Subject: Air-switched magnetic gripper for plate handling

Hello,

We build robot cells that load flat steel plate into cutting machines. We need a small pneumatic magnetic gripper: a permanent magnet holds the plate, and compressed air switches the hold on and off. We expect to buy 1,000 a year. It should be a middle-priced product.

One gripper must carry 5 kg hanging square below its face. We want about 200 N of pull-off on clean 6 mm plate, four times the load. With the plate upright and oiled, it must hold 2 kg. After release no more than 1 N may remain, so that small offcuts drop. Gripping and releasing may take 0.2 s each.

If the air fails, a held plate must stay held, and a released gripper must stay released. The supply is 1.5 to 7 bar through 4 mm tube, into M5 ports; please proof for 10.5 bar. The robot needs separate "gripping" and "released" signals at 24 V, each on a three-core lead with an M8 plug.

The gripper bolts sideways to our existing bracket with four M4 screws on a 12 x 47 mm rectangle, the long side running along the gripper. The screws enter 6 mm at most. Air connections must stay clear of the bracket.

Grippers sit close together, so keep the width within 45 mm, the depth from the bracket within 65 mm including air fittings, and the length within 80 mm. The robot's wrist is nearly at its limit, so the mass must stay below 400 g. The plates are oily, and the air around them reaches 70 °C.

Regards,
Cell engineering

**Design reasoning**

**What the plate asks for**

Five kilograms weigh 49 N, so 200 N of pull-off gives the factor of four. Sideways, 2 kg need 20 N from friction on an oily surface. The harder demands are the opposite ones: under 1 N after release, and no change of state when the air fails.

A spring return fails the last demand. A spring strong enough to pull the magnet back by itself would also drop the plate when the air goes. I therefore use a double-acting piston and let magnetism hold both end positions.

I could put an ordinary cylinder behind a magnet carriage. That adds at least another 16 mm of stroke to a gripper that is 71 mm long with its piston counted, which makes 87 mm against the 80 mm allowed. So the magnet is part of the piston, with no rod.

**Switching the flux**

The face size follows from the pull. Steel at about 1.66 T pulls 1.1 N/mm². A 13 mm centre post has 133 mm², and a rim from 21.5 to 24.6 mm has 112 mm², so together they give about 270 N. A 20 mm face in the same proportions has 0.64 of that area and pulls 173 N, too little even before the rubber pad pushes back. I choose a 25 mm face and a 25 mm bore.

The magnet is a radially magnetised neodymium ring, 19.8 x 16.1 x 29.5 mm, bonded between a steel core and a steel sleeve. Forward, the core swallows the post by 5.6 mm and the sleeve's nose enters the outer pole by 14 mm. Flux then runs through core, post, plate, rim and sleeve. The stroke is 16 mm, so the parked nose stands 2 mm outside the pole. With 12 mm it would still be 2 mm inside. I estimate 0.2 N of remaining pull. The magnet grade is N42SH, for the heat.

The seal holder behind the magnet touches both core and sleeve, so it must not be magnetic. I make it of aluminium; steel there would short the magnet.

**A face that also holds air**

The release air sits directly behind the face, so the face is a pressure wall. Separate rings of steel and brass would need two airtight joints. A non-magnetic floor across the face costs too much grip: with 0.5 mm between steel and plate I estimate only 95 N. I make rim, post and face as one turned steel cup and leave a 0.6 mm web between the poles. At saturation the web carries π x 14 x 0.6 mm² x 2 T = 53 µWb just outside the post's fillet, against 220 µWb in the post. Doubling its thickness would double that loss.

The web is also the most stressed place. At 7 bar the post's end carries 93 N. Treated as a clamped strip 4.25 mm wide, without its fillets, the web sees, at the edge of the free post, about 80 MPa from the post and 35 MPa from its own pressure. My estimate for the real ring is 120 MPa, and about 210 MPa when release air and magnetic pull act together on an unsupported post. That needs a fatigue test. The thickness is held to ±0.03 mm, measured from the working face.

**Body**

Four flat sides serve the bracket, the air ports and the switches. A round tube would need every flat and slot milled. An extruded 6063 profile, 40 mm square, brings the switch slots with it. One block cannot do the job: the pole's 27.84 mm flange has to sit behind a lip, and it cannot pass the 25 mm bore to get there. I saw two blocks from the same profile, 57 and 17.5 mm long, so one die serves both. A 12.5 mm spigot turned on the longer one centres them, a dowel lines up the slots, and four M4 x 45 screws close the seam. Air at 7 bar on the 26 mm seal gives 372 N; with 270 N of magnetic pull that is 160 N a screw.

The longer block is hard anodised for the sliding seal. The bracket threads are 7.5 mm from each end of the 62 mm body, which gives the 47 mm pitch, and the ports are on the opposite side.

**Moving and stopping the piston**

The bore has 491 mm², so 6 bar gives 295 N. Release needs about 65 N by my estimate: 45 N to leave the poles and 20 N to break the seal loose. At 1.5 bar I have 74 N.

An acetal band 15 mm wide guides the piston. It crosses the release port's ring recess with about 10 mm still bearing on the bore. With 0.1 mm of play the nose tip strays about 0.27 mm in its 0.4 mm gap; 0.15 mm would use the gap up. The band is therefore turned to size, not moulded.

Grip air enters through a 1.2 mm orifice, which limits the speed. Forward, the sleeve's shoulder lands on a moulded urethane ring, and the core stops 0.9 mm short of the post. I estimate 0.6 mm of squeeze in the hardest stroke. The 0.3 mm left must cover the length tolerances of core, sleeve, seal holder, damper and pole, which have still to be added up. Four slits in the ring let release air through. At the rear, a die-cut ring sits in a steel latch disc. The parked magnet clings to the disc with an estimated 6 N, against about 1 N of piston weight.

**The pad**

Bare steel slides on oil, so a nitrile pad surrounds the face and stands 0.3 mm above it. Its 20 pairs of tread blocks have channels between them for the oil. Solid rubber would resist being pressed flush, so a hollow 6.8 mm deep runs round underneath. Standing 0.5 mm high, the pad would still take back about 80 N, and 100 N on dry plate, which leaves only 190 and 170 N of pull-off. Its force falls with the squeeze, so at 0.3 mm I expect 48 and 60 N.

The lower pad may cost sideways hold on oil. With a friction coefficient of 0.15, the 270 N pressing plate and gripper together gives 40 N sideways. Even if the rubber did all of that holding at 80 N, 40 x 48 / 80 = 24 N would remain.

**Signals, assembly and service**

Two 4 mm cylinder switches sense the working magnet through the aluminium, so nothing is wired inside. They must sense along the slot and come on at 6 mT. Their leads run rearward in the slots to the M8 plugs.

The dowel goes into the tube first, then latch disc, plug and circlip from the rear. The finished piston enters from the front, followed by damper, pole, front block and tie screws. Pad, fittings and switches come last. The pad snaps over a ridge on the pole, so a worn one changes without opening the air chamber.

**Check against the request**

- 200 N on 6 mm plate: missed at 70 °C, as shown below, and only just reached by estimate at 20 °C. There 270 less 48 leaves 222 N, and a dry plate gives 270 - 60 = 210 N. The pad may then take back 70 N at most, which it reaches on dry plate when it stands 0.35 mm above the face. Moulded rubber can vary by more than that 0.05 mm, so the height of each fitted pad has to be measured. To be tested, with the highest pads too.
- 5 kg square to the face: carried by estimate, at a factor of about 4.5, or 4.3 on dry plate, but there only 179 / 49 = 3.7 at 70 °C, short of four. To be tested.
- 2 kg on oiled upright plate: 24 to 40 N against 20 N, or 22 to 36 N at 70 °C, to be tested, with the lowest and worn pads too. At 0.25 mm above the face the lower figure is down to 40 x 0.25 / 0.5 = 20 N, and at 70 °C already at 0.28 mm, so a pad that stands lower may let the plate slip.
- Remaining pull under 1 N: estimated 0.2 N, to be tested.
- 0.2 s a stroke: 16 mm at 200 mm/s takes 0.08 s, to be tested.
- Air failure: 45 N holds the piston forward on plate and 6 N holds it parked, both estimates to be tested.
- 1.5 to 7 bar: release from an estimated 1.3 bar, a thin margin, to be tested. The 10.5 bar proof is to be tested too, mainly for the web.
- M5 ports, 4 mm tube, M8 leads: met. Bracket: four M4 on 12 x 47 mm, with 6 mm of full thread for screws that enter 6 mm at most, met.
- Two signals: to be tested, since they rest on an estimated field. "Gripping" reports the piston's place, not a plate.
- Size: 40 mm wide (limit 45), 55.5 mm deep over the fittings (65), 71 mm long (80), air tubes and switch leads not counted. Met.
- Mass: 315 g estimated, perhaps 20 g more when weighed, and two switch leads with plugs on top. The 65 g left should cover them; to be weighed.
- 70 °C: magnet grade chosen for it, but neodymium loses about 0.12 % of its flux per kelvin, so 6 % from 20 °C. Pull falls with the square, to 270 x 0.94² = 239 N, less the pad 191 N, or 179 N dry: missed. A lower pad would cost sideways hold, so face and magnet must grow, unless the buyer needs 200 N only at 20 °C, which is still to be asked. Pull, damper and switching points to be tested.
- Middle price: not costed; needs quotes for 1,000 a year.

Paint and dirt cost grip quickly. Thin sheet is weak too: I expect about 45 N of pull-off at 1 mm, and on 0.6 mm sheet only about 5 N keeps the piston forward without air. Five kilograms would fall from 1 mm sheet's 45 N: at a factor of four a gripper may carry 45 / 4 = 11 N there, or 1.1 kg, so the cell must share such sheets among more grippers. For all plate under 6 mm, and for painted or dirty plate, the load has to be set by pull tests with the air off before the gripper is released for it.

design.py (build123d, millimetres) builds the pieces and their assembly, and ends with product, the parts list, where each made piece names the folder of its shop programs. Its other words: bodies: what moves as one, the first standing still; joins: how the copies of a body hold; joints: a tree, each at 0 in the pose drawn; flexible: thin and springy; stops: copies that meet at the end of a range; cables: drawn only; order: each copy with the way it comes from, and how far; show: about six seconds of the product at work; yearly: how many are made in a year; spec: the ratings, loads, sizes and flows of such a product; drives: what moves each axis; tools: tool points with their payload; tolerances: datums, sizes and fits that matter, by piece.

FILE: design.py
"""Pneumatic magnetic gripper, 25 mm bore: air drives a magnet piston into a steel pole cup to grip, and back to release."""
import math

from build123d import *


# The gripper stands on its rear end. Names that end in _Z are heights above that end.
LEAD_IN, THREAD_MOUTH = 0.3, 0.15
PLAY = 0.08  # pilots and seats, off the shaft; the coats take up to half of it
END_PLAY = 0.2  # for what is trapped between two shoulders
DRILL_POINT = 140

# Extruded profile of both blocks
BODY = 40
BAND_WIDTH, BAND_HEIGHT, BAND_RADIUS = 20.5, 0.5, 0.5
CORNER_CHAMFER, CORNER_RADIUS = 2.3, 1
PROFILE_BORE = 20  # as extruded
SLOT_PITCH, SLOT_MOUTH, SLOT_LIP_RADIUS = 10, 3.4, 0.4
SLOT_D, SLOT_AXIS_DEPTH = 4.3, 2.5  # C-slot for 4 mm round cylinder switches
END_EDGE, SEAM_EDGE = 0.3, 0.15
TUBE_LENGTH, HOUSING_LENGTH = 44.5, 17.5
BODY_LENGTH = TUBE_LENGTH + HOUSING_LENGTH
ENTRY_WIDTH, ENTRY_LENGTH, ENTRY_DEPTH = 4.8, 16.5, 4.8

# Mounting face: four M4 threads on 12 x 47, each with 6 of full thread; screws enter 6 at most and take 3 N m
# A _THREAD depth is that of the tap's tip, which runs two pitches or more ahead of the full thread.
M4, M4_PITCH, M4_CLEAR = 4, 0.7, 4.5
MOUNT_PITCH, MOUNT_FROM_END = 12, 7.5
MOUNT_THREAD, MOUNT_DRILLED = 7.7, 8.8  # the tube's pair is blind, behind the bore and clear of the rear seat
MOUNT_THROUGH = 10.5  # the housing's pair runs through its wall, which holds no air, and is shut by the spigot

# Bore and the seats at its two ends
BORE, COAT_ROOM = 25, 0.04  # H8 once it is hard anodised
CUT_BORE = BORE + COAT_ROOM
SEAT_D, REAR_SEAT_D, LAND_D, BORE_END_Z = 26, 22, 21, 11.5
SPIGOT_D, SPIGOT_LENGTH, LIP_DEPTH = 28, 12.5, 14.5
SEAL_LEAD = (1, 0.3)  # length and depth of the cone that an O-ring enters by
BORE_LEAD = 1.5  # length of the 18 degree cones inside; each starts wider than the seal that passes it
RECESS_D, RECESS_WIDTH = 28, 1.5
CLIP_GROOVE_D, CLIP_GROOVE_WIDTH, CLIP_Z, CLIP_THICK = 23, 1.1, 1.5, 1  # DIN 472, 22 x 1

# Tie screws and the dowel that lines up the slots
TIE_PITCH, TIE_LENGTH, TIE_SINK_D, TIE_SINK_DEPTH = 28, 45, 8, 7
TIE_THREAD, TIE_DRILLED = 10, 12.5
DOWEL_D, DOWEL_LENGTH, DOWEL_AT = 3, 8, (-7, 16)
DOWEL_PILOT_D, DOWEL_REAMED, DOWEL_DRILLED = 2.85, 4.5, 5.5
DOWEL_CLEAR_D = 3.2  # in the housing, which the spigot centres
REAM_STEP = 0.03  # the reamer is under size, for the pressed dowel

# Air ways: two M5 x 0.8 ports (ISO 16030) opposite the mounting face
M5, M5_PITCH = 5, 0.8
PORT_X, GRIP_PORT_Z, RELEASE_PORT_Z = 6, 7.5, 40
PORT_THREAD, PORT_DRILLED = 6, 7.2
ORIFICE_D, ORIFICE_DEPTH = 1.2, 11.5  # it throttles the grip stroke, so that the front damper stops the core short of the post
RECESS_Z = RELEASE_PORT_Z - RECESS_WIDTH / 2  # the release port opens straight into the ring recess

# Seals and their grooves (O-rings: bore, cord), all fitted with pneumatic grease
PISTON_SEAL_D, PISTON_SEAL_WIDTH, PISTON_GROOVE_D, PISTON_GROOVE_WIDTH = 25.7, 2.2, 19, 2.5
STATIC_RING, STATIC_GROOVE_D, STATIC_GROOVE_WIDTH = (24, 1), 24.4, 1.5
PLUG_RING, PLUG_GROOVE_D, PLUG_GROOVE_AT = (20, 1), 20.4, 2
CORE_RING, CORE_GROOVE_D = (14, 1), 14.4

# Rear closure and latch
PLUG_LENGTH, PLUG_BOSS_D, PLUG_BOSS_HEIGHT = 4.5, 14, 1.5
PLUG_SLOT_WIDTH, PLUG_SLOT_DEPTH = 3, 1
LATCH_THICK, LATCH_BOSS_D, LATCH_BOSS_HEIGHT, LATCH_HOLE = 2, 16, 4.5, 8
LATCH_VENTS, LATCH_VENT_D, LATCH_VENT_CIRCLE, LATCH_VENT_START = 4, 1.5, 18.5, 45
DAMPER_THICK, DAMPER_PROUD, DAMPER_PLAY = 2, 0.6, 0.1
REAR_DAMPER_D = 14
PLUG_Z = CLIP_Z + CLIP_THICK
LATCH_Z = PLUG_Z + PLUG_LENGTH + PLUG_BOSS_HEIGHT
REAR_STEP_Z = LATCH_Z + LATCH_THICK + END_PLAY
REAR_DAMPER_Z = LATCH_Z + LATCH_THICK + LATCH_BOSS_HEIGHT + DAMPER_PROUD - DAMPER_THICK

# Piston
STROKE = 16
HOLDER_D, HOLDER_LENGTH, HOLDER_PILOT = 24.5, 5, 4
HOLDER_RECESS_D, HOLDER_RECESS_DEPTH = 17, 3.5
CORE_D, YOKE_LENGTH = 16, 34
CORE_THREAD, CORE_DRILLED, PISTON_SCREW_LENGTH = 11, 13, 10
COVER_D, COVER_BORE, NOSE_D, NOSE_LENGTH = 24.2, 20, 21.8, 16
GUIDE_ROOT_D, GUIDE_WIDTH, GUIDE_SPLIT, GUIDE_TURN = 23, 15, 4, 45  # the band bridges the ring recess, with 10 or more of it on the bore
GUIDE_PLAY = 0.04  # off the band; it keeps the nose clear of the outer pole while the band's front end crosses the ring recess
RING_PLATE_D, RING_PLATE_BORE, RING_PLATE_THICK = 19.6, 16.4, 0.5
BOND_LINE = 0.1  # inside and outside the magnet; 0.06 at the least, with its tolerance and the nickel
MAGNET_D, MAGNET_BORE = COVER_BORE - 2 * BOND_LINE, CORE_D + BOND_LINE
MAGNET_LENGTH = YOKE_LENGTH - HOLDER_PILOT - RING_PLATE_THICK
NOSE_GAP, POST_GAP = 0.4, 0.45
POST_D, POST_LENGTH, CORE_RECESS_DEPTH = 13, 9, 6.5  # the core stops 0.9 short of the post's end
CORE_RECESS_D = POST_D + 2 * POST_GAP
GUIDE_GROOVE_WIDTH = GUIDE_WIDTH + END_PLAY
GUIDE_LAND = (YOKE_LENGTH - NOSE_LENGTH - GUIDE_GROOVE_WIDTH) / 2
PISTON_Z = REAR_DAMPER_Z + DAMPER_THICK - HOLDER_RECESS_DEPTH
YOKE_Z = PISTON_Z + HOLDER_LENGTH
FRONT_STEP_Z = YOKE_Z + YOKE_LENGTH - NOSE_LENGTH + STROKE
FRONT_DAMPER_BORE, DAMPER_SLITS, SLIT_START, SLIT_WIDTH, SLIT_DEPTH = 22.8, 4, 45, 2.5, 0.8

# Pad and face
PAD_D, PAD_HEIGHT, PAD_PROUD, PAD_EDGE = 40, 8.8, 0.3, 0.3  # standing more than 0.35 proud, it takes back too much pull on dry plate; under 0.25, it may hold too little sideways on oil
FACE_D, FACE_EDGE = 25, 0.2
TREADS, TREAD_HEIGHT, TREAD_CHANNEL, TREAD_RIM = 20, 0.5, 1.3, 0.3
OUTER_BLOCK_TIP, OUTER_BLOCK_SHOULDER = 16.4, 17.5  # radii
INNER_BLOCK_TIP, INNER_BLOCK_SHOULDER, INNER_BLOCK_NOTCH, INNER_BLOCK_HORN = 13.2, 14.1, 15.3, 15.9
PAD_TURN = -4.5
PAD_BEAD_D = 24.6  # stretched into the pole's groove
PAD_SKIRT, PAD_HOLLOW_WIDTH, PAD_HOLLOW_DEPTH = 1.2, 4.5, 6.8  # 60 Shore A; the ring hollow underneath keeps the pad soft

WEB_THICK, WEB_TOLERANCE, WEB_RADIUS = 0.6, 0.03, 0.5
POLE_BORE = NOSE_D + 2 * NOSE_GAP
POLE_TIP_BORE, POLE_TIP_LENGTH = 21.5, 2.5
POLE_FLANGE = LIP_DEPTH - SPIGOT_LENGTH - END_PLAY  # the tie screws close the seam, and leave the thin spigot unloaded
PAD_GROOVE_WIDTH, PAD_RIDGE_WIDTH, PAD_RIDGE_RAMP = 3, 4, 1
POLE_Z = FRONT_STEP_Z + DAMPER_THICK
FACE_Z = BODY_LENGTH + PAD_HEIGHT - PAD_PROUD
POLE_LENGTH = FACE_Z - POLE_Z
POLE_PILOT = TUBE_LENGTH + LIP_DEPTH - POLE_FLANGE - POLE_Z

# Fittings and switches on the far sides
FITTING_THREAD, FITTING_HEX, FITTING_HEX_LENGTH, FITTING_LENGTH, FITTING_BORE = 4, 8, 6, 15, 2.5
AIR_TUBE_D, AIR_TUBE_DEPTH = 4, 12
GASKET_D, GASKET_THICK, GASKET_SQUEEZE = 7.8, 0.6, 0.1
SWITCH_D, SWITCH_LENGTH, SWITCH_RIB, SWITCH_SCREW_FROM_END = 4, 22, 3.2, 2.5
SET_SCREW_D, SET_SCREW_PITCH, SET_SCREW_LENGTH, SET_SCREW_TIP = 2.5, 0.45, 4, 1.9
# The set screw bears on the slot's floor and jacks the switch out against the lips
LIP_Y = SLOT_MOUTH / 2 + SLOT_LIP_RADIUS
SWITCH_LIFT = math.sqrt((SLOT_D / 2 + SLOT_LIP_RADIUS) ** 2 - LIP_Y ** 2) - math.sqrt((SWITCH_D / 2 + SLOT_LIP_RADIUS) ** 2 - LIP_Y ** 2)
SWITCH_X = BODY / 2 - SLOT_AXIS_DEPTH + SWITCH_LIFT
SET_SCREW_X = BODY / 2 - SLOT_AXIS_DEPTH - math.sqrt(SLOT_D ** 2 - SET_SCREW_TIP ** 2) / 2 + SET_SCREW_LENGTH
# Each switch senses the field along its slot, 12 from its lead end, and comes on at 6 mT. "Released" (9 mT when parked) is on
# over the first 2 of the stroke, with 0.2 N of pull; "gripping" (8.5 mT when forward, 7 at 80 C) over the last 4, with 110 N or more.
# At the other end of the stroke each lies in under 3 mT.
SWITCHES = ((-SLOT_PITCH / 2, 35), (SLOT_PITCH / 2, 26))  # (y, z): released, gripping
LEAD_D = 2.4

UP = (Align.CENTER, Align.CENTER, Align.MIN)


def profile_outline():
    """Corners (x, y, radius) of the profile, anticlockwise: a raised band on each side, and chamfered corners."""
    top, shoulder, band = BODY / 2, BODY / 2 - BAND_HEIGHT, BAND_WIDTH / 2
    half = [(top, band, BAND_RADIUS), (shoulder, band + BAND_HEIGHT, BAND_RADIUS), (shoulder, shoulder - CORNER_CHAMFER, CORNER_RADIUS)]
    side = [(x, -y, r) for x, y, r in reversed(half)] + half
    corners = []
    for _ in range(4):
        corners += side
        side = [(-y, x, r) for x, y, r in side]
    return corners


def profile_sketch():
    with BuildSketch(mode=Mode.PRIVATE) as sketch:
        Polygon(*[(x, y) for x, y, _ in profile_outline()], align=None)
        for x, y, radius in profile_outline():
            fillet(sketch.vertices().sort_by_distance((x, y, 0))[0], radius)
    return sketch.sketch


def slot_sketch():
    """The four sensor slots; their lips are rounded on the inside."""
    with BuildSketch(mode=Mode.PRIVATE) as slot:
        Circle(SLOT_D / 2)
        Rectangle(SLOT_D, SLOT_MOUTH, align=(Align.MIN, Align.CENTER))
        fillet([v for v in slot.vertices() if 0 < v.X < SLOT_AXIS_DEPTH], SLOT_LIP_RADIUS)
    with BuildSketch(mode=Mode.PRIVATE) as slots:
        with PolarLocations(BODY / 2 - SLOT_AXIS_DEPTH, 2), GridLocations(0, SLOT_PITCH, 1, 2):
            add(slot.sketch)
    return slots.sketch


def half_section(*corners):
    """Half of a round piece's section through its axis, from corners (diameter, z)."""
    with BuildSketch(Plane.XZ, mode=Mode.PRIVATE) as sketch:
        Polygon(*[(d / 2, z) for d, z in corners], align=None)
    return sketch.sketch


def point_length(d):
    return d / 2 / math.tan(math.radians(DRILL_POINT / 2))


def blind_hole(d, depth, drill=None, drilled=None, mouth=0.0):
    """A hole that runs down from the origin: tapped or reamed to d over depth, drilled on to its point, chamfered at the mouth."""
    drill, drilled = drill or d, drilled or depth
    corners = [(0, 0), (d + 2 * mouth, 0), (d, -mouth), (d, -depth), (drill, -depth), (drill, -drilled), (0, -drilled - point_length(drill))]
    with BuildPart(mode=Mode.PRIVATE) as hole:
        revolve(half_section(*dict.fromkeys(corners)), Axis.Z)
    return hole.part


def mounting_places(z):
    return [Plane((side * MOUNT_PITCH / 2, -BODY / 2, z), z_dir=(0, -1, 0)).location for side in (-1, 1)]


def port_place(z):
    return Plane((PORT_X, BODY / 2, z), x_dir=(1, 0, 0), z_dir=(0, 1, 0)).location


def tie_places():
    return [(x * TIE_PITCH / 2, y * TIE_PITCH / 2) for x, y in ((1, 1), (-1, 1), (-1, -1), (1, -1))]


def make_cylinder_tube():
    top = TUBE_LENGTH + SPIGOT_LENGTH
    lead, flare = SEAL_LEAD
    with BuildPart() as tube:
        extrude(profile_sketch(), TUBE_LENGTH)
        chamfer(tube.edges().group_by(Axis.Z)[0], END_EDGE)
        chamfer(tube.edges().group_by(Axis.Z)[-1], SEAM_EDGE)
        extrude(slot_sketch(), TUBE_LENGTH, mode=Mode.SUBTRACT)
        with Locations((0, 0, TUBE_LENGTH)):
            Cylinder((SPIGOT_D - PLAY) / 2, SPIGOT_LENGTH, align=UP)
        chamfer(tube.edges().group_by(Axis.Z)[-1], LEAD_IN)
        # Circlip groove with its lead-in, rear seat, land, bore, ring recess between two cones, lead-in of the bore, front seat
        revolve(half_section(
            (0, 0), (REAR_SEAT_D + 2 * flare, 0), (REAR_SEAT_D, lead), (REAR_SEAT_D, CLIP_Z), (CLIP_GROOVE_D, CLIP_Z),
            (CLIP_GROOVE_D, CLIP_Z + CLIP_GROOVE_WIDTH), (REAR_SEAT_D, CLIP_Z + CLIP_GROOVE_WIDTH + BORE_LEAD),
            (REAR_SEAT_D, REAR_STEP_Z), (LAND_D, REAR_STEP_Z), (LAND_D, BORE_END_Z), (CUT_BORE, BORE_END_Z),
            (CUT_BORE, RECESS_Z - BORE_LEAD), (SEAT_D, RECESS_Z), (RECESS_D, RECESS_Z),
            (RECESS_D, RECESS_Z + RECESS_WIDTH), (SEAT_D, RECESS_Z + RECESS_WIDTH), (CUT_BORE, RECESS_Z + RECESS_WIDTH + BORE_LEAD),
            (CUT_BORE, FRONT_STEP_Z - BORE_LEAD), (SEAT_D, FRONT_STEP_Z),
            (SEAT_D, top - lead), (SEAT_D + 2 * flare, top), (0, top)), Axis.Z, mode=Mode.SUBTRACT)
        # Widened slot entries
        for side in (-1, 1):
            with BuildSketch(Plane.YZ.offset(side * BODY / 2)):
                with GridLocations(SLOT_PITCH, 0, 2, 1):
                    SlotOverall(2 * ENTRY_LENGTH, ENTRY_WIDTH, rotation=90)
            extrude(amount=-side * ENTRY_DEPTH, mode=Mode.SUBTRACT)
        with Locations(Plane.YX), Locations(*tie_places()):
            CounterBoreHole(M4_CLEAR / 2, TIE_SINK_D / 2, TIE_SINK_DEPTH, TUBE_LENGTH)
        with Locations(*mounting_places(MOUNT_FROM_END)):
            add(blind_hole(M4, MOUNT_THREAD, M4 - M4_PITCH, MOUNT_DRILLED, THREAD_MOUTH), mode=Mode.SUBTRACT)
        with Locations(port_place(GRIP_PORT_Z), port_place(RELEASE_PORT_Z)):
            add(blind_hole(M5, PORT_THREAD, M5 - M5_PITCH, PORT_DRILLED, THREAD_MOUTH), mode=Mode.SUBTRACT)
        with Locations(port_place(GRIP_PORT_Z)):
            add(blind_hole(ORIFICE_D, ORIFICE_DEPTH), mode=Mode.SUBTRACT)
        with Locations((*DOWEL_AT, TUBE_LENGTH)):
            add(blind_hole(DOWEL_D - REAM_STEP, DOWEL_REAMED, DOWEL_PILOT_D, DOWEL_DRILLED, LEAD_IN), mode=Mode.SUBTRACT)
    return tube.part


def make_front_housing():
    with BuildPart() as housing:
        extrude(profile_sketch(), HOUSING_LENGTH)
        chamfer(housing.edges().group_by(Axis.Z)[0], SEAM_EDGE)
        chamfer(housing.edges().group_by(Axis.Z)[-1], END_EDGE)
        extrude(slot_sketch(), HOUSING_LENGTH, mode=Mode.SUBTRACT)
        # Seat for the tube's spigot, and the lip that holds the outer pole's flange
        revolve(half_section(
            (0, 0), (SPIGOT_D + 2 * LEAD_IN, 0), (SPIGOT_D, LEAD_IN), (SPIGOT_D, LIP_DEPTH), (SEAT_D, LIP_DEPTH),
            (SEAT_D, HOUSING_LENGTH), (0, HOUSING_LENGTH)), Axis.Z, mode=Mode.SUBTRACT)
        with Locations(Plane.YX), Locations(*tie_places()):
            add(blind_hole(M4, TIE_THREAD, M4 - M4_PITCH, TIE_DRILLED, THREAD_MOUTH), mode=Mode.SUBTRACT)
        with Locations(Location((*DOWEL_AT, 0), (180, 0, 0))):
            add(blind_hole(DOWEL_CLEAR_D, DOWEL_DRILLED, mouth=LEAD_IN), mode=Mode.SUBTRACT)
        with Locations(*mounting_places(HOUSING_LENGTH - MOUNT_FROM_END)):
            add(blind_hole(M4, MOUNT_THROUGH, mouth=THREAD_MOUTH), mode=Mode.SUBTRACT)
    return housing.part


def tread_edge(radius, side):
    """The point at that radius on the wall of a channel between tread blocks."""
    angle = math.pi / TREADS - math.asin(TREAD_CHANNEL / 2 / radius)
    return radius * math.cos(angle), side * radius * math.sin(angle)


def tread_block(tip, shoulder, back, horn):
    """A scale whose round tip points to the centre."""
    with BuildSketch(mode=Mode.PRIVATE) as block:
        with BuildLine():
            ThreePointArc(tread_edge(shoulder, 1), (tip, 0), tread_edge(shoulder, -1))
            Line(tread_edge(shoulder, -1), tread_edge(horn, -1))
            ThreePointArc(tread_edge(horn, -1), (back, 0), tread_edge(horn, 1))
            Line(tread_edge(horn, 1), tread_edge(shoulder, 1))
        make_face()
    return block.sketch


def make_pad():
    land, rim = PAD_HEIGHT - TREAD_HEIGHT, PAD_D / 2 - TREAD_RIM
    ridge = PAD_GROOVE_WIDTH + PAD_RIDGE_WIDTH
    with BuildPart() as pad:
        # The bead at the foot of the bore snaps behind the outer pole's ridge
        revolve(half_section(
            (FACE_D + 2 * LEAD_IN, 0), (PAD_D, 0), (PAD_D, land),
            (FACE_D + 2 * FACE_EDGE, land), (FACE_D, land - FACE_EDGE), (FACE_D, ridge + PAD_RIDGE_RAMP),
            (SEAT_D - PLAY, ridge), (SEAT_D - PLAY, PAD_GROOVE_WIDTH), (PAD_BEAD_D, PAD_GROOVE_WIDTH), (PAD_BEAD_D, 2 * LEAD_IN)), Axis.Z)
        fillet(pad.edges().filter_by(GeomType.CIRCLE).group_by(SortBy.RADIUS)[-1].sort_by(Axis.Z)[0], PAD_EDGE)
        with BuildSketch(Plane.XZ):
            with Locations((PAD_D / 2 - PAD_SKIRT - PAD_HOLLOW_WIDTH / 2, 0)):
                SlotOverall(2 * PAD_HOLLOW_DEPTH, PAD_HOLLOW_WIDTH, rotation=90)
        revolve(axis=Axis.Z, mode=Mode.SUBTRACT)
        with BuildSketch(Plane.XY.offset(land)):
            with PolarLocations(0, TREADS):
                add(tread_block(OUTER_BLOCK_TIP, OUTER_BLOCK_SHOULDER, rim, rim))
                add(tread_block(INNER_BLOCK_TIP, INNER_BLOCK_SHOULDER, INNER_BLOCK_NOTCH, INNER_BLOCK_HORN))
        extrude(amount=TREAD_HEIGHT)
    return pad.part


def ring(outside, inside, height):
    with BuildPart(mode=Mode.PRIVATE) as plain:
        Cylinder(outside / 2, height, align=UP)
        if inside:
            Hole(inside / 2)
    return plain.part


def make_outer_pole():
    """A cup with the centre post in it: its floor is the working face, and the front wall of the release chamber."""
    shank, flange = SEAT_D - PLAY, SPIGOT_D - 2 * PLAY
    pad = BODY_LENGTH - POLE_Z
    ridge = pad + PAD_GROOVE_WIDTH + PAD_RIDGE_WIDTH
    post, step, web = POLE_LENGTH - POST_LENGTH, POLE_LENGTH - POLE_TIP_LENGTH, POLE_LENGTH - WEB_THICK
    with BuildPart() as pole:
        revolve(half_section(
            (POLE_BORE + 2 * LEAD_IN, 0), (shank - 2 * LEAD_IN, 0), (shank, LEAD_IN), (shank, POLE_PILOT),
            (flange, POLE_PILOT), (flange, POLE_PILOT + POLE_FLANGE), (shank, POLE_PILOT + POLE_FLANGE),
            (shank, ridge), (FACE_D, ridge + PAD_RIDGE_RAMP), (FACE_D, POLE_LENGTH), (0, POLE_LENGTH),
            (0, post), (POST_D, post), (POST_D, web), (POLE_TIP_BORE, web), (POLE_TIP_BORE, step), (POLE_BORE, step), (POLE_BORE, LEAD_IN)), Axis.Z)
        fillet(pole.edges().filter_by(GeomType.CIRCLE).filter_by_position(Axis.Z, web - PLAY, web + PLAY), WEB_RADIUS)
        chamfer(pole.edges().group_by(Axis.Z)[-1], FACE_EDGE)
        with Locations((0, 0, (POLE_PILOT - STATIC_GROOVE_WIDTH) / 2)):
            add(ring(SEAT_D, STATIC_GROOVE_D, STATIC_GROOVE_WIDTH), mode=Mode.SUBTRACT)
        with Locations((0, 0, pad)):
            add(ring(SEAT_D, FACE_D, PAD_GROOVE_WIDTH), mode=Mode.SUBTRACT)
    return pole.part


def make_seal_holder():
    pilot, top = COVER_BORE - PLAY, HOLDER_LENGTH + HOLDER_PILOT
    with BuildPart() as holder:
        revolve(half_section(
            (HOLDER_RECESS_D, 0), (HOLDER_D - 2 * LEAD_IN, 0), (HOLDER_D, LEAD_IN), (HOLDER_D, HOLDER_LENGTH),
            (pilot, HOLDER_LENGTH), (pilot, top - LEAD_IN), (pilot - 2 * LEAD_IN, top),
            (CORE_D + 2 * LEAD_IN, top), (CORE_D, top - LEAD_IN), (CORE_D, HOLDER_LENGTH),
            (M4_CLEAR, HOLDER_LENGTH), (M4_CLEAR, HOLDER_RECESS_DEPTH), (HOLDER_RECESS_D, HOLDER_RECESS_DEPTH)), Axis.Z)
        with Locations((0, 0, (HOLDER_LENGTH - PISTON_GROOVE_WIDTH) / 2)):
            add(ring(BORE, PISTON_GROOVE_D, PISTON_GROOVE_WIDTH), mode=Mode.SUBTRACT)
    return holder.part


def make_core_yoke():
    with BuildPart() as core:
        Cylinder((CORE_D - PLAY) / 2, YOKE_LENGTH, align=UP)
        with Locations((0, 0, YOKE_LENGTH)):
            Hole(CORE_RECESS_D / 2, CORE_RECESS_DEPTH)
        rims = core.edges().filter_by(GeomType.CIRCLE).group_by(Axis.Z)
        chamfer(rims[0] + rims[-1], LEAD_IN)
        # Its O-ring shuts the way from one chamber to the other along the piston screw
        with Locations((0, 0, (HOLDER_PILOT - STATIC_GROOVE_WIDTH) / 2)):
            add(ring(CORE_D, CORE_GROOVE_D, STATIC_GROOVE_WIDTH), mode=Mode.SUBTRACT)
        with Locations(Plane.YX):
            add(blind_hole(M4, CORE_THREAD, M4 - M4_PITCH, CORE_DRILLED, THREAD_MOUTH), mode=Mode.SUBTRACT)
    return core.part


def make_cover_yoke():
    with BuildPart() as cover:
        Cylinder(COVER_D / 2, YOKE_LENGTH - NOSE_LENGTH, align=UP)
        Cylinder(NOSE_D / 2, YOKE_LENGTH, align=UP)
        Hole(COVER_BORE / 2)
        rims = cover.edges().filter_by(GeomType.CIRCLE).group_by(Axis.Z)
        chamfer([rims[0].sort_by(SortBy.RADIUS)[0], rims[-1].sort_by(SortBy.RADIUS)[-1]], LEAD_IN)
        with Locations((0, 0, GUIDE_LAND)):
            add(ring(BORE, GUIDE_ROOT_D, GUIDE_GROOVE_WIDTH), mode=Mode.SUBTRACT)
    return cover.part


def make_ring_plate():
    with BuildPart() as plate:
        Cylinder(RING_PLATE_D / 2, RING_PLATE_THICK, align=UP)
        Hole(RING_PLATE_BORE / 2)
    return plate.part


def make_guide_band():
    """The split lets it spring into its groove, and lets the air by."""
    with BuildPart() as band:
        Cylinder((BORE - GUIDE_PLAY) / 2, GUIDE_WIDTH, align=UP)
        chamfer(band.edges().filter_by(GeomType.CIRCLE), LEAD_IN)
        Hole(GUIDE_ROOT_D / 2)
        Box(BORE, GUIDE_SPLIT, GUIDE_WIDTH, align=(Align.MIN, Align.CENTER, Align.MIN), mode=Mode.SUBTRACT)
    return band.part


def make_front_damper():
    """Trapped between the bore's lead-in and the outer pole. Radial slits pass the release air while the cover yoke's shoulder rests on it."""
    with BuildPart() as damper:
        Cylinder((SEAT_D - DAMPER_PLAY) / 2, DAMPER_THICK, align=UP)
        Hole(FRONT_DAMPER_BORE / 2)
        with PolarLocations(BORE / 2, DAMPER_SLITS, start_angle=SLIT_START):
            Box(BORE / 2, SLIT_WIDTH, SLIT_DEPTH, align=UP, mode=Mode.SUBTRACT)
    return damper.part


def make_rear_damper():
    with BuildPart() as damper:
        Cylinder(REAR_DAMPER_D / 2, DAMPER_THICK, align=UP)
        Hole(LATCH_HOLE / 2)
    return damper.part


def make_latch_disc():
    """The parked magnet clings to it; the grip air passes through its holes."""
    height = LATCH_THICK + LATCH_BOSS_HEIGHT
    with BuildPart() as latch:
        Cylinder((REAR_SEAT_D - 2 * PLAY) / 2, LATCH_THICK, align=UP)
        Cylinder(LATCH_BOSS_D / 2, height, align=UP)
        with Locations((0, 0, height)):
            CounterBoreHole(LATCH_HOLE / 2, (REAR_DAMPER_D + 2 * DAMPER_PLAY) / 2, DAMPER_THICK - DAMPER_PROUD)
        with PolarLocations(LATCH_VENT_CIRCLE / 2, LATCH_VENTS, start_angle=LATCH_VENT_START):
            Hole(LATCH_VENT_D / 2)
    return latch.part


def make_rear_plug():
    """Its boss traps the latch disc behind the tube's land, and leaves a ring room for the grip air."""
    height = PLUG_LENGTH + PLUG_BOSS_HEIGHT
    with BuildPart() as plug:
        Cylinder((REAR_SEAT_D - PLAY) / 2, PLUG_LENGTH, align=UP)
        chamfer(plug.edges().group_by(Axis.Z)[-1], LEAD_IN)
        Cylinder(PLUG_BOSS_D / 2, height, align=UP)
        with Locations((0, 0, PLUG_GROOVE_AT)):
            add(ring(REAR_SEAT_D, PLUG_GROOVE_D, STATIC_GROOVE_WIDTH), mode=Mode.SUBTRACT)
        with Locations((0, 0, height - PLUG_SLOT_DEPTH)):
            Box(REAR_SEAT_D, PLUG_SLOT_WIDTH, PLUG_SLOT_DEPTH, align=UP, mode=Mode.SUBTRACT)
    return plug.part


# Bought pieces

def make_magnet_ring():
    with BuildPart() as magnet:
        Cylinder(MAGNET_D / 2, MAGNET_LENGTH, align=UP)
        Hole(MAGNET_BORE / 2)
    return magnet.part


def make_piston_seal():
    """As it lies in its groove. The Z-shaped waist is a soft spring, which keeps the friction low."""
    notch, stagger = 0.7, 0.3
    middle = (PISTON_GROOVE_D + PISTON_SEAL_D) / 4
    with BuildPart() as seal:
        with BuildSketch(Plane.XZ):
            with Locations((middle, 0)):
                SlotOverall((PISTON_SEAL_D - PISTON_GROOVE_D) / 2, PISTON_SEAL_WIDTH)
            with Locations(*[(middle + side * stagger, side * PISTON_SEAL_WIDTH / 2) for side in (-1, 1)]):
                Circle(notch, mode=Mode.SUBTRACT)
        revolve(axis=Axis.Z)
    return seal.part


def make_o_ring(size, groove_d):
    """As it lies in its groove, stretched over the root."""
    cord = size[1]
    with BuildPart() as o_ring:
        Torus((groove_d + cord) / 2, cord / 2)
    return o_ring.part


def make_cap_screw(length):
    head_d, head_height, key, key_depth, edge = 7, 4, 3, 2.2, 0.4  # ISO 4762 M4
    with BuildPart() as screw:
        Cylinder(head_d / 2, head_height, align=UP)
        with Locations((0, 0, -length)):
            Cylinder(M4 / 2, length, align=UP)
        ends = screw.edges().filter_by(GeomType.CIRCLE).group_by(Axis.Z)
        chamfer(ends[0] + ends[-1], edge)
        with BuildSketch(Plane.XY.offset(head_height)):
            RegularPolygon(key / 2, 6, major_radius=False)
        extrude(amount=-key_depth, mode=Mode.SUBTRACT)
    return screw.part


def make_set_screw():
    key, key_depth = 1.3, 1.5  # ISO 4026 M2.5
    with BuildPart() as screw:
        with Locations((0, 0, -SET_SCREW_LENGTH)):
            Cylinder(SET_SCREW_D / 2, SET_SCREW_LENGTH, align=UP)
        chamfer(screw.edges().group_by(Axis.Z)[0], (SET_SCREW_D - SET_SCREW_TIP) / 2)
        with BuildSketch():
            RegularPolygon(key / 2, 6, major_radius=False)
        extrude(amount=-key_depth, mode=Mode.SUBTRACT)
    return screw.part


def make_circlip():
    width, offset, lug, eye, lug_circle, lug_angle, gap_angle = 2.1, 0.4, 3.8, 2, 18.2, 26, 15  # DIN 472, 22 x 1
    with BuildPart() as clip:
        with BuildSketch():
            Circle(CLIP_GROOVE_D / 2)
            with Locations((offset, 0)):
                Circle(CLIP_GROOVE_D / 2 - width, mode=Mode.SUBTRACT)
            with PolarLocations(lug_circle / 2, 2, -lug_angle, 2 * lug_angle, endpoint=True):
                Circle(lug / 2)
                Circle(eye / 2, mode=Mode.SUBTRACT)
            reach = (CLIP_GROOVE_D, CLIP_GROOVE_D * math.tan(math.radians(gap_angle)))
            Polygon((0, 0), (reach[0], -reach[1]), reach, align=None, mode=Mode.SUBTRACT)
        extrude(amount=CLIP_THICK)
    return clip.part


def make_dowel():
    with BuildPart() as dowel:
        Cylinder(DOWEL_D / 2, DOWEL_LENGTH, align=UP)
        chamfer(dowel.edges().filter_by(GeomType.CIRCLE), LEAD_IN)
    return dowel.part


def make_fitting():
    """Straight push-in fitting with its release collar."""
    barrel_d, neck_d, collar_d, collar = 7.8, 5.6, 7.6, 1
    barrel = FITTING_LENGTH - 2.5 * collar
    with BuildPart() as fitting:
        with BuildSketch():
            RegularPolygon(FITTING_HEX / 2, 6, major_radius=False, rotation=30)
        extrude(amount=FITTING_HEX_LENGTH)
        revolve(half_section(
            (0, -FITTING_THREAD), (M5, -FITTING_THREAD), (M5, 0), (barrel_d, 0), (barrel_d, barrel), (neck_d, barrel),
            (neck_d, FITTING_LENGTH - collar), (collar_d, FITTING_LENGTH - collar), (collar_d, FITTING_LENGTH), (0, FITTING_LENGTH)), Axis.Z)
        with Locations((0, 0, FITTING_LENGTH)):
            CounterBoreHole(FITTING_BORE / 2, AIR_TUBE_D / 2, AIR_TUBE_DEPTH)
    return fitting.part


def make_gasket():
    with BuildPart() as gasket:
        Cylinder(GASKET_D / 2, GASKET_THICK, align=UP)
        Hole(M5 / 2)
    return gasket.part


def make_switch():
    """Along z, the lead at z = 0; its rib, toward +x, keys it in the slot's mouth."""
    with BuildPart() as switch:
        with BuildSketch():
            Circle(SWITCH_D / 2)
            Rectangle(SLOT_AXIS_DEPTH - SWITCH_LIFT, SWITCH_RIB, align=(Align.MIN, Align.CENTER))
        extrude(amount=SWITCH_LENGTH)
        with Locations(Location((0, 0, SWITCH_LENGTH - SWITCH_SCREW_FROM_END), (0, 90, 0))):
            Hole(SET_SCREW_D / 2)
    return switch.part


if __name__ == "__main__":
    tie_screw = make_cap_screw(TIE_LENGTH)
    fitting, gasket = make_fitting(), make_gasket()
    switch, set_screw = make_switch(), make_set_screw()
    assembly = Compound(children=[
        Location((0, 0, 0)) * make_cylinder_tube(),  # Cylinder tube-1
        Location((0, 0, TUBE_LENGTH)) * make_front_housing(),  # Front housing-1
        Location((0, 0, BODY_LENGTH), (0, 0, PAD_TURN)) * make_pad(),  # Pad-1
        Location((0, 0, POLE_Z)) * make_outer_pole(),  # Outer pole-1
        Location((0, 0, FRONT_STEP_Z)) * make_front_damper(),  # Front damper-1
        Location((0, 0, LATCH_Z)) * make_latch_disc(),  # Latch disc-1
        Location((0, 0, REAR_DAMPER_Z)) * make_rear_damper(),  # Rear damper-1
        Location((0, 0, PLUG_Z)) * make_rear_plug(),  # Rear plug-1
        Location((0, 0, CLIP_Z)) * make_circlip(),  # Circlip-1
        Location((0, 0, PLUG_Z + PLUG_GROOVE_AT + STATIC_GROOVE_WIDTH / 2)) * make_o_ring(PLUG_RING, PLUG_GROOVE_D),  # Plug seal-1
        Location((0, 0, POLE_Z + POLE_PILOT / 2)) * make_o_ring(STATIC_RING, STATIC_GROOVE_D),  # Static seal-1
        *[Location((x, y, TIE_SINK_DEPTH), (180, 0, 0)) * tie_screw for x, y in tie_places()],  # Tie screw
        Location((*DOWEL_AT, TUBE_LENGTH - DOWEL_LENGTH / 2)) * make_dowel(),  # Dowel-1
        Location((0, 0, PISTON_Z)) * make_seal_holder(),  # Seal holder-1
        Location((0, 0, PISTON_Z + HOLDER_LENGTH / 2)) * make_piston_seal(),  # Piston seal-1
        Location((0, 0, YOKE_Z + HOLDER_PILOT / 2)) * make_o_ring(CORE_RING, CORE_GROOVE_D),  # Core seal-1
        Location((0, 0, PISTON_Z + HOLDER_RECESS_DEPTH), (180, 0, 0)) * make_cap_screw(PISTON_SCREW_LENGTH),  # Piston screw-1
        Location((0, 0, YOKE_Z)) * make_core_yoke(),  # Core yoke-1
        Location((0, 0, YOKE_Z)) * make_cover_yoke(),  # Cover yoke-1
        Location((0, 0, YOKE_Z + HOLDER_PILOT)) * make_magnet_ring(),  # Magnet ring-1
        Location((0, 0, YOKE_Z + HOLDER_PILOT + MAGNET_LENGTH)) * make_ring_plate(),  # Ring plate-1
        Location((0, 0, YOKE_Z + GUIDE_LAND + END_PLAY / 2), (0, 0, GUIDE_TURN)) * make_guide_band(),  # Guide band-1
        *[port_place(z) * gasket for z in (GRIP_PORT_Z, RELEASE_PORT_Z)],  # Fitting gasket
        *[port_place(z) * Pos(Z=GASKET_THICK - GASKET_SQUEEZE) * fitting for z in (GRIP_PORT_Z, RELEASE_PORT_Z)],  # Air fitting
        *[Location((SWITCH_X, y, z)) * switch for y, z in SWITCHES],  # Position switch
        *[Location((SET_SCREW_X, y, z + SWITCH_LENGTH - SWITCH_SCREW_FROM_END), (0, 90, 0)) * set_screw for y, z in SWITCHES],  # Switch screw
    ])


def thread(d, pitch, start, way, length, male=False):
    return {"male": male, "d": d, "pitch": pitch, "from": list(start), "to": [s + length * w for s, w in zip(start, way)]}


def copies(name, count):
    return [f"{name}-{k + 1}" for k in range(count)]


def put(names, way, travel):
    return {"put": [names] if isinstance(names, str) else names, "from": list(way), "travel": travel}


def switch_lead(y, z):
    """Rearward along the slot. The lead runs on 0.3 m to its keyed M8 plug, and is drawn as far as the rear face"""
    return {"d": LEAD_D, "finish": "dark grey plastic", "through": [["body", [SWITCH_X, y, z], list(REAR)], ["body", [SWITCH_X, y, LEAD_D / 2], list(REAR)]]}


FRONT, REAR = (0, 0, 1), (0, 0, -1)
AIR_BAR, MOST_BAR, PROOF_BAR = 6, 7, 10.5
NEWTONS_A_BAR = math.pi / 4 * BORE ** 2 / 10
PULL_OFF = 200
RELEASE_FORCE = 65  # N, or 1.3 bar: 45 to draw the piston out of the poles, 20 to break its greased seal loose
POLE_STEEL = {"material": "free-cutting steel 11SMnPb30", "finish": "nickel"}
PROFILE = {"material": "aluminium 6063-T6", "finish": "#ececea anodised aluminium"}
TURNED_ALUMINIUM = {"material": "aluminium 6061-T6", "finish": "aluminium"}
URETHANE = {"material": "TPU", "finish": "#d8a23a plastic"}  # 95 Shore A
DAMPER_SHEET = {"material": "rubber", "finish": "#d8a23a rubber"}  # urethane rubber sheet of 90 Shore A
NITRILE = {"material": "rubber NBR", "finish": "black rubber"}

product = {
    "name": "Pneumatic magnetic gripper",
    "yearly": 1000,
    "pieces": {
        "Cylinder tube": {"folder": "cylinder_tube", **PROFILE},
        "Front housing": {"folder": "front_housing", **PROFILE},
        "Pad": {"folder": "pad", "material": "rubber NBR", "finish": "#45454b rubber"},
        "Outer pole": {"folder": "outer_pole", **POLE_STEEL, "finish": "#dededc nickel"},
        "Front damper": {"folder": "front_damper", **URETHANE},
        "Latch disc": {"folder": "latch_disc", **POLE_STEEL},
        "Rear damper": {"folder": "rear_damper", **DAMPER_SHEET},
        "Rear plug": {"folder": "rear_plug", **TURNED_ALUMINIUM},
        "Seal holder": {"folder": "seal_holder", **TURNED_ALUMINIUM},
        "Core yoke": {"folder": "core_yoke", **POLE_STEEL},
        "Cover yoke": {"folder": "cover_yoke", **POLE_STEEL},
        "Ring plate": {"folder": "ring_plate", "material": "aluminium 5052-H32", "finish": "aluminium"},
        "Guide band": {"folder": "guide_band", "material": "acetal (POM)", "finish": "white plastic", "flexible": True},
        "Magnet ring": {"bought": f"neodymium ring magnet N42SH, {MAGNET_D:g} x {MAGNET_BORE:g} x {MAGNET_LENGTH:g} +-0.05 over its epoxy coat, radially magnetised",
                        "material": "neodymium", "finish": "dark grey paint", "grams": 23},  # the SH grade keeps its field at 80 C
        "Piston seal": {"bought": f"double-acting pneumatic piston seal, low-friction Z profile, {BORE} x {PISTON_GROOVE_D} x {PISTON_GROOVE_WIDTH}", **NITRILE, "grams": 0.45},
        "Static seal": {"bought": "ORING 24x1", **NITRILE},
        "Plug seal": {"bought": "ORING 20x1", **NITRILE},
        "Core seal": {"bought": "ORING 14x1", **NITRILE},
        "Circlip": {"bought": "internal circlip DIN 472 22 x 1", "material": "spring steel", "finish": "blackened steel", "grams": 1.1, "flexible": True},
        "Tie screw": {"bought": f"ISO4762 M4x{TIE_LENGTH}", "finish": "stainless steel"},
        "Piston screw": {"bought": f"ISO4762 M4x{PISTON_SCREW_LENGTH}", "finish": "stainless steel"},
        "Dowel": {"bought": f"ISO2338 {DOWEL_D}x{DOWEL_LENGTH}"},
        "Air fitting": {"bought": "push-in fitting M5 for 4 mm tube, 10 bar", "material": "brass", "finish": "nickel", "grams": 3.5,
                        "threads": [thread(M5, M5_PITCH, (0, 0, 0), REAR, FITTING_THREAD, male=True)]},
        "Fitting gasket": {"bought": "M5 sealing washer 7.8 x 5 x 0.6", **NITRILE, "grams": 0.02},
        "Position switch": {"bought": "magnetic cylinder sensor for 4 mm C-slot, axial field, on at 6 mT and off at 5 mT, PNP, 24 V 100 mA, short-circuit proof, with 0.3 m lead and M8 plug",
                            "material": "PA6", "finish": "black plastic", "grams": 3,  # without the lead and plug
                            "threads": [thread(SET_SCREW_D, SET_SCREW_PITCH, (SLOT_AXIS_DEPTH - SWITCH_LIFT, 0, SWITCH_LENGTH - SWITCH_SCREW_FROM_END), (-1, 0, 0), SWITCH_D)]},
        "Switch screw": {"bought": f"ISO4026 M{SET_SCREW_D}x{SET_SCREW_LENGTH}", "finish": "stainless steel"},
    },
    # The web's floor is sized from the working face
    "tolerances": {"Outer pole": {"general": "ISO 2768-mK", "datums": [[POST_D / 4, 0, POLE_LENGTH], [(SEAT_D - PLAY) / 2, 0, 2 * LEAD_IN]],
                                  "features": [{"at": [(POST_D + POLE_TIP_BORE) / 4, 0, POLE_LENGTH - WEB_THICK], "place": WEB_TOLERANCE}]}},
    "bodies": {
        "body": ["Cylinder tube-1"],
        "piston": ["Seal holder-1", "Piston seal-1", "Core seal-1", "Piston screw-1", "Core yoke-1", "Cover yoke-1", "Magnet ring-1", "Ring plate-1", "Guide band-1"],
    },
    "joins": [
        ["Pad-1", "Outer pole-1", "snap"],
        ["Dowel-1", "Cylinder tube-1", "press"],
        ["Rear damper-1", "Latch disc-1", "glue"],
        ["Magnet ring-1", "Core yoke-1", "glue"], ["Magnet ring-1", "Cover yoke-1", "glue"], ["Ring plate-1", "Magnet ring-1", "glue"],
        ["Piston screw-1", "Core yoke-1", "glue"], *[[screw, "Front housing-1", "glue"] for screw in copies("Tie screw", 4)],  # removable thread locker
        ["Guide band-1", "Cover yoke-1", "snap"],
    ],
    "joints": [{"name": "magnet", "type": "slide", "on": "body", "moves": "piston", "at": [0, 0, YOKE_Z], "axis": list(FRONT), "range": [0, STROKE]}],
    "stops": [{"joint": "magnet", "at": 0, "between": ["Seal holder-1", "Rear damper-1"]},
              {"joint": "magnet", "at": STROKE, "between": ["Cover yoke-1", "Front damper-1"]}],
    "drives": [{"joint": "magnet", "by": ["Cylinder tube-1", "Seal holder-1"], "rated": round(AIR_BAR * NEWTONS_A_BAR), "peak": round(MOST_BAR * NEWTONS_A_BAR), "speed": 200}],
    # 5 kg hangs square to the face. Along the face only friction holds, 24 to 40 N on oiled plate and more on dry: 2 kg sideways.
    "tools": [{"on": "Outer pole-1", "at": [0, 0, FACE_Z], "payload_kg": 5}],
    # Air, 1.5 to 7 bar, from an outside 5/2 valve with two solenoids, which keeps its position in an emergency stop:
    #   Air fitting-1 grips, Air fitting-2 releases. Without air the poles hold the piston forward while there is work on the
    #   face (45 N on plate; on 0.6 mm sheet 5 N, rising to 20 N if it backs off), and the latch disc holds it parked
    #   (6 N, against its weight of 1 N).
    # 24 V DC, 0.2 A, from the robot's tool connector, by one M8 plug and three-core lead for each switch (pin 1 +24 V, 3 0 V, 4 signal):
    #   Position switch-1 reports "released" and Position switch-2 "gripping", each to a digital input.
    "cables": [switch_lead(y, z) for y, z in SWITCHES],
    "order": [
        {"put": ["Cylinder tube-1"]},
        put("Dowel-1", FRONT, 20),
        {"group": "latch", "steps": [{"put": ["Latch disc-1"]}, put("Rear damper-1", FRONT, 10)]},
        put("@latch", REAR, 25),
        {"group": "plug", "steps": [{"put": ["Rear plug-1"]}, put("Plug seal-1", FRONT, 10)]},
        put("@plug", REAR, 20),
        put("Circlip-1", REAR, 12),
        {"group": "piston", "steps": [
            {"put": ["Core yoke-1"]},
            put("Core seal-1", REAR, 10),
            put("Seal holder-1", REAR, 15),
            put("Piston screw-1", REAR, 20),
            put("Magnet ring-1", FRONT, 40),
            put("Cover yoke-1", FRONT, 45),
            put("Ring plate-1", FRONT, 10),
            put("Piston seal-1", REAR, 12),
            put("Guide band-1", FRONT, 40)]},
        put("@piston", FRONT, 55),
        put("Front damper-1", FRONT, 15),
        {"group": "poles", "steps": [{"put": ["Outer pole-1"]}, put("Static seal-1", REAR, 10)]},
        put("@poles", FRONT, 20),
        put("Front housing-1", FRONT, 35),
        put(copies("Tie screw", 4), REAR, 60),
        put("Pad-1", FRONT, 15),
        put(copies("Fitting gasket", 2), (0, 1, 0), 8),
        put(copies("Air fitting", 2), (0, 1, 0), 12),
        put(copies("Position switch", 2), REAR, 50),
        put(copies("Switch screw", 2), (1, 0, 0), 10),
    ],
    "show": [{"move": {"magnet": STROKE}, "seconds": 1}, {"move": {"magnet": STROKE}, "seconds": 1}, {"move": {"magnet": 0}, "seconds": 1},
             {"move": {"magnet": 0}, "seconds": 1}, {"move": {"magnet": STROKE}, "seconds": 1}, {"move": {"magnet": 0}, "seconds": 1}],
    "spec": {
        "size": [BODY, BODY + GASKET_THICK - GASKET_SQUEEZE + FITTING_LENGTH, BODY_LENGTH + PAD_HEIGHT],
        "grams": 315,
        "volts": 24,
        "mates": [["Cylinder tube-1", "M5"], ["Cylinder tube-1", "M4"], ["Front housing-1", "M4"]],
        "work": [{"drive": "magnet", "by": "fluid", "out": "magnet", "travel": STROKE, "newtons": RELEASE_FORCE, "rated": round(AIR_BAR * NEWTONS_A_BAR)}],
        "loads": [{"in": "Cylinder tube-1", "bar": PROOF_BAR}, {"on": "Outer pole-1", "newtons": PULL_OFF, "way": list(FRONT)},
                  {"on": "Outer pole-1", "newtons": PULL_OFF, "way": list(FRONT), "at": [0, 0, FACE_Z]}],
        "flows": [
            {"of": "air", "bar": MOST_BAR, "in": [PORT_X, BODY / 2 + 5, GRIP_PORT_Z], "out": [0, BORE / 2 - 2, PISTON_Z + STROKE / 2], "open": {"magnet": STROKE}, "bore": 1.2},
            {"of": "air", "bar": MOST_BAR, "in": [PORT_X, BODY / 2 + 5, RELEASE_PORT_Z], "out": [0, 0, POLE_Z + 5], "open": {"magnet": 0}},
            {"of": "air", "bar": MOST_BAR, "in": [PORT_X, BODY / 2 + 5, RELEASE_PORT_Z], "out": [0, BORE / 2 - 4, FACE_Z - 2], "open": {"magnet": STROKE}},
        ],
    },
}
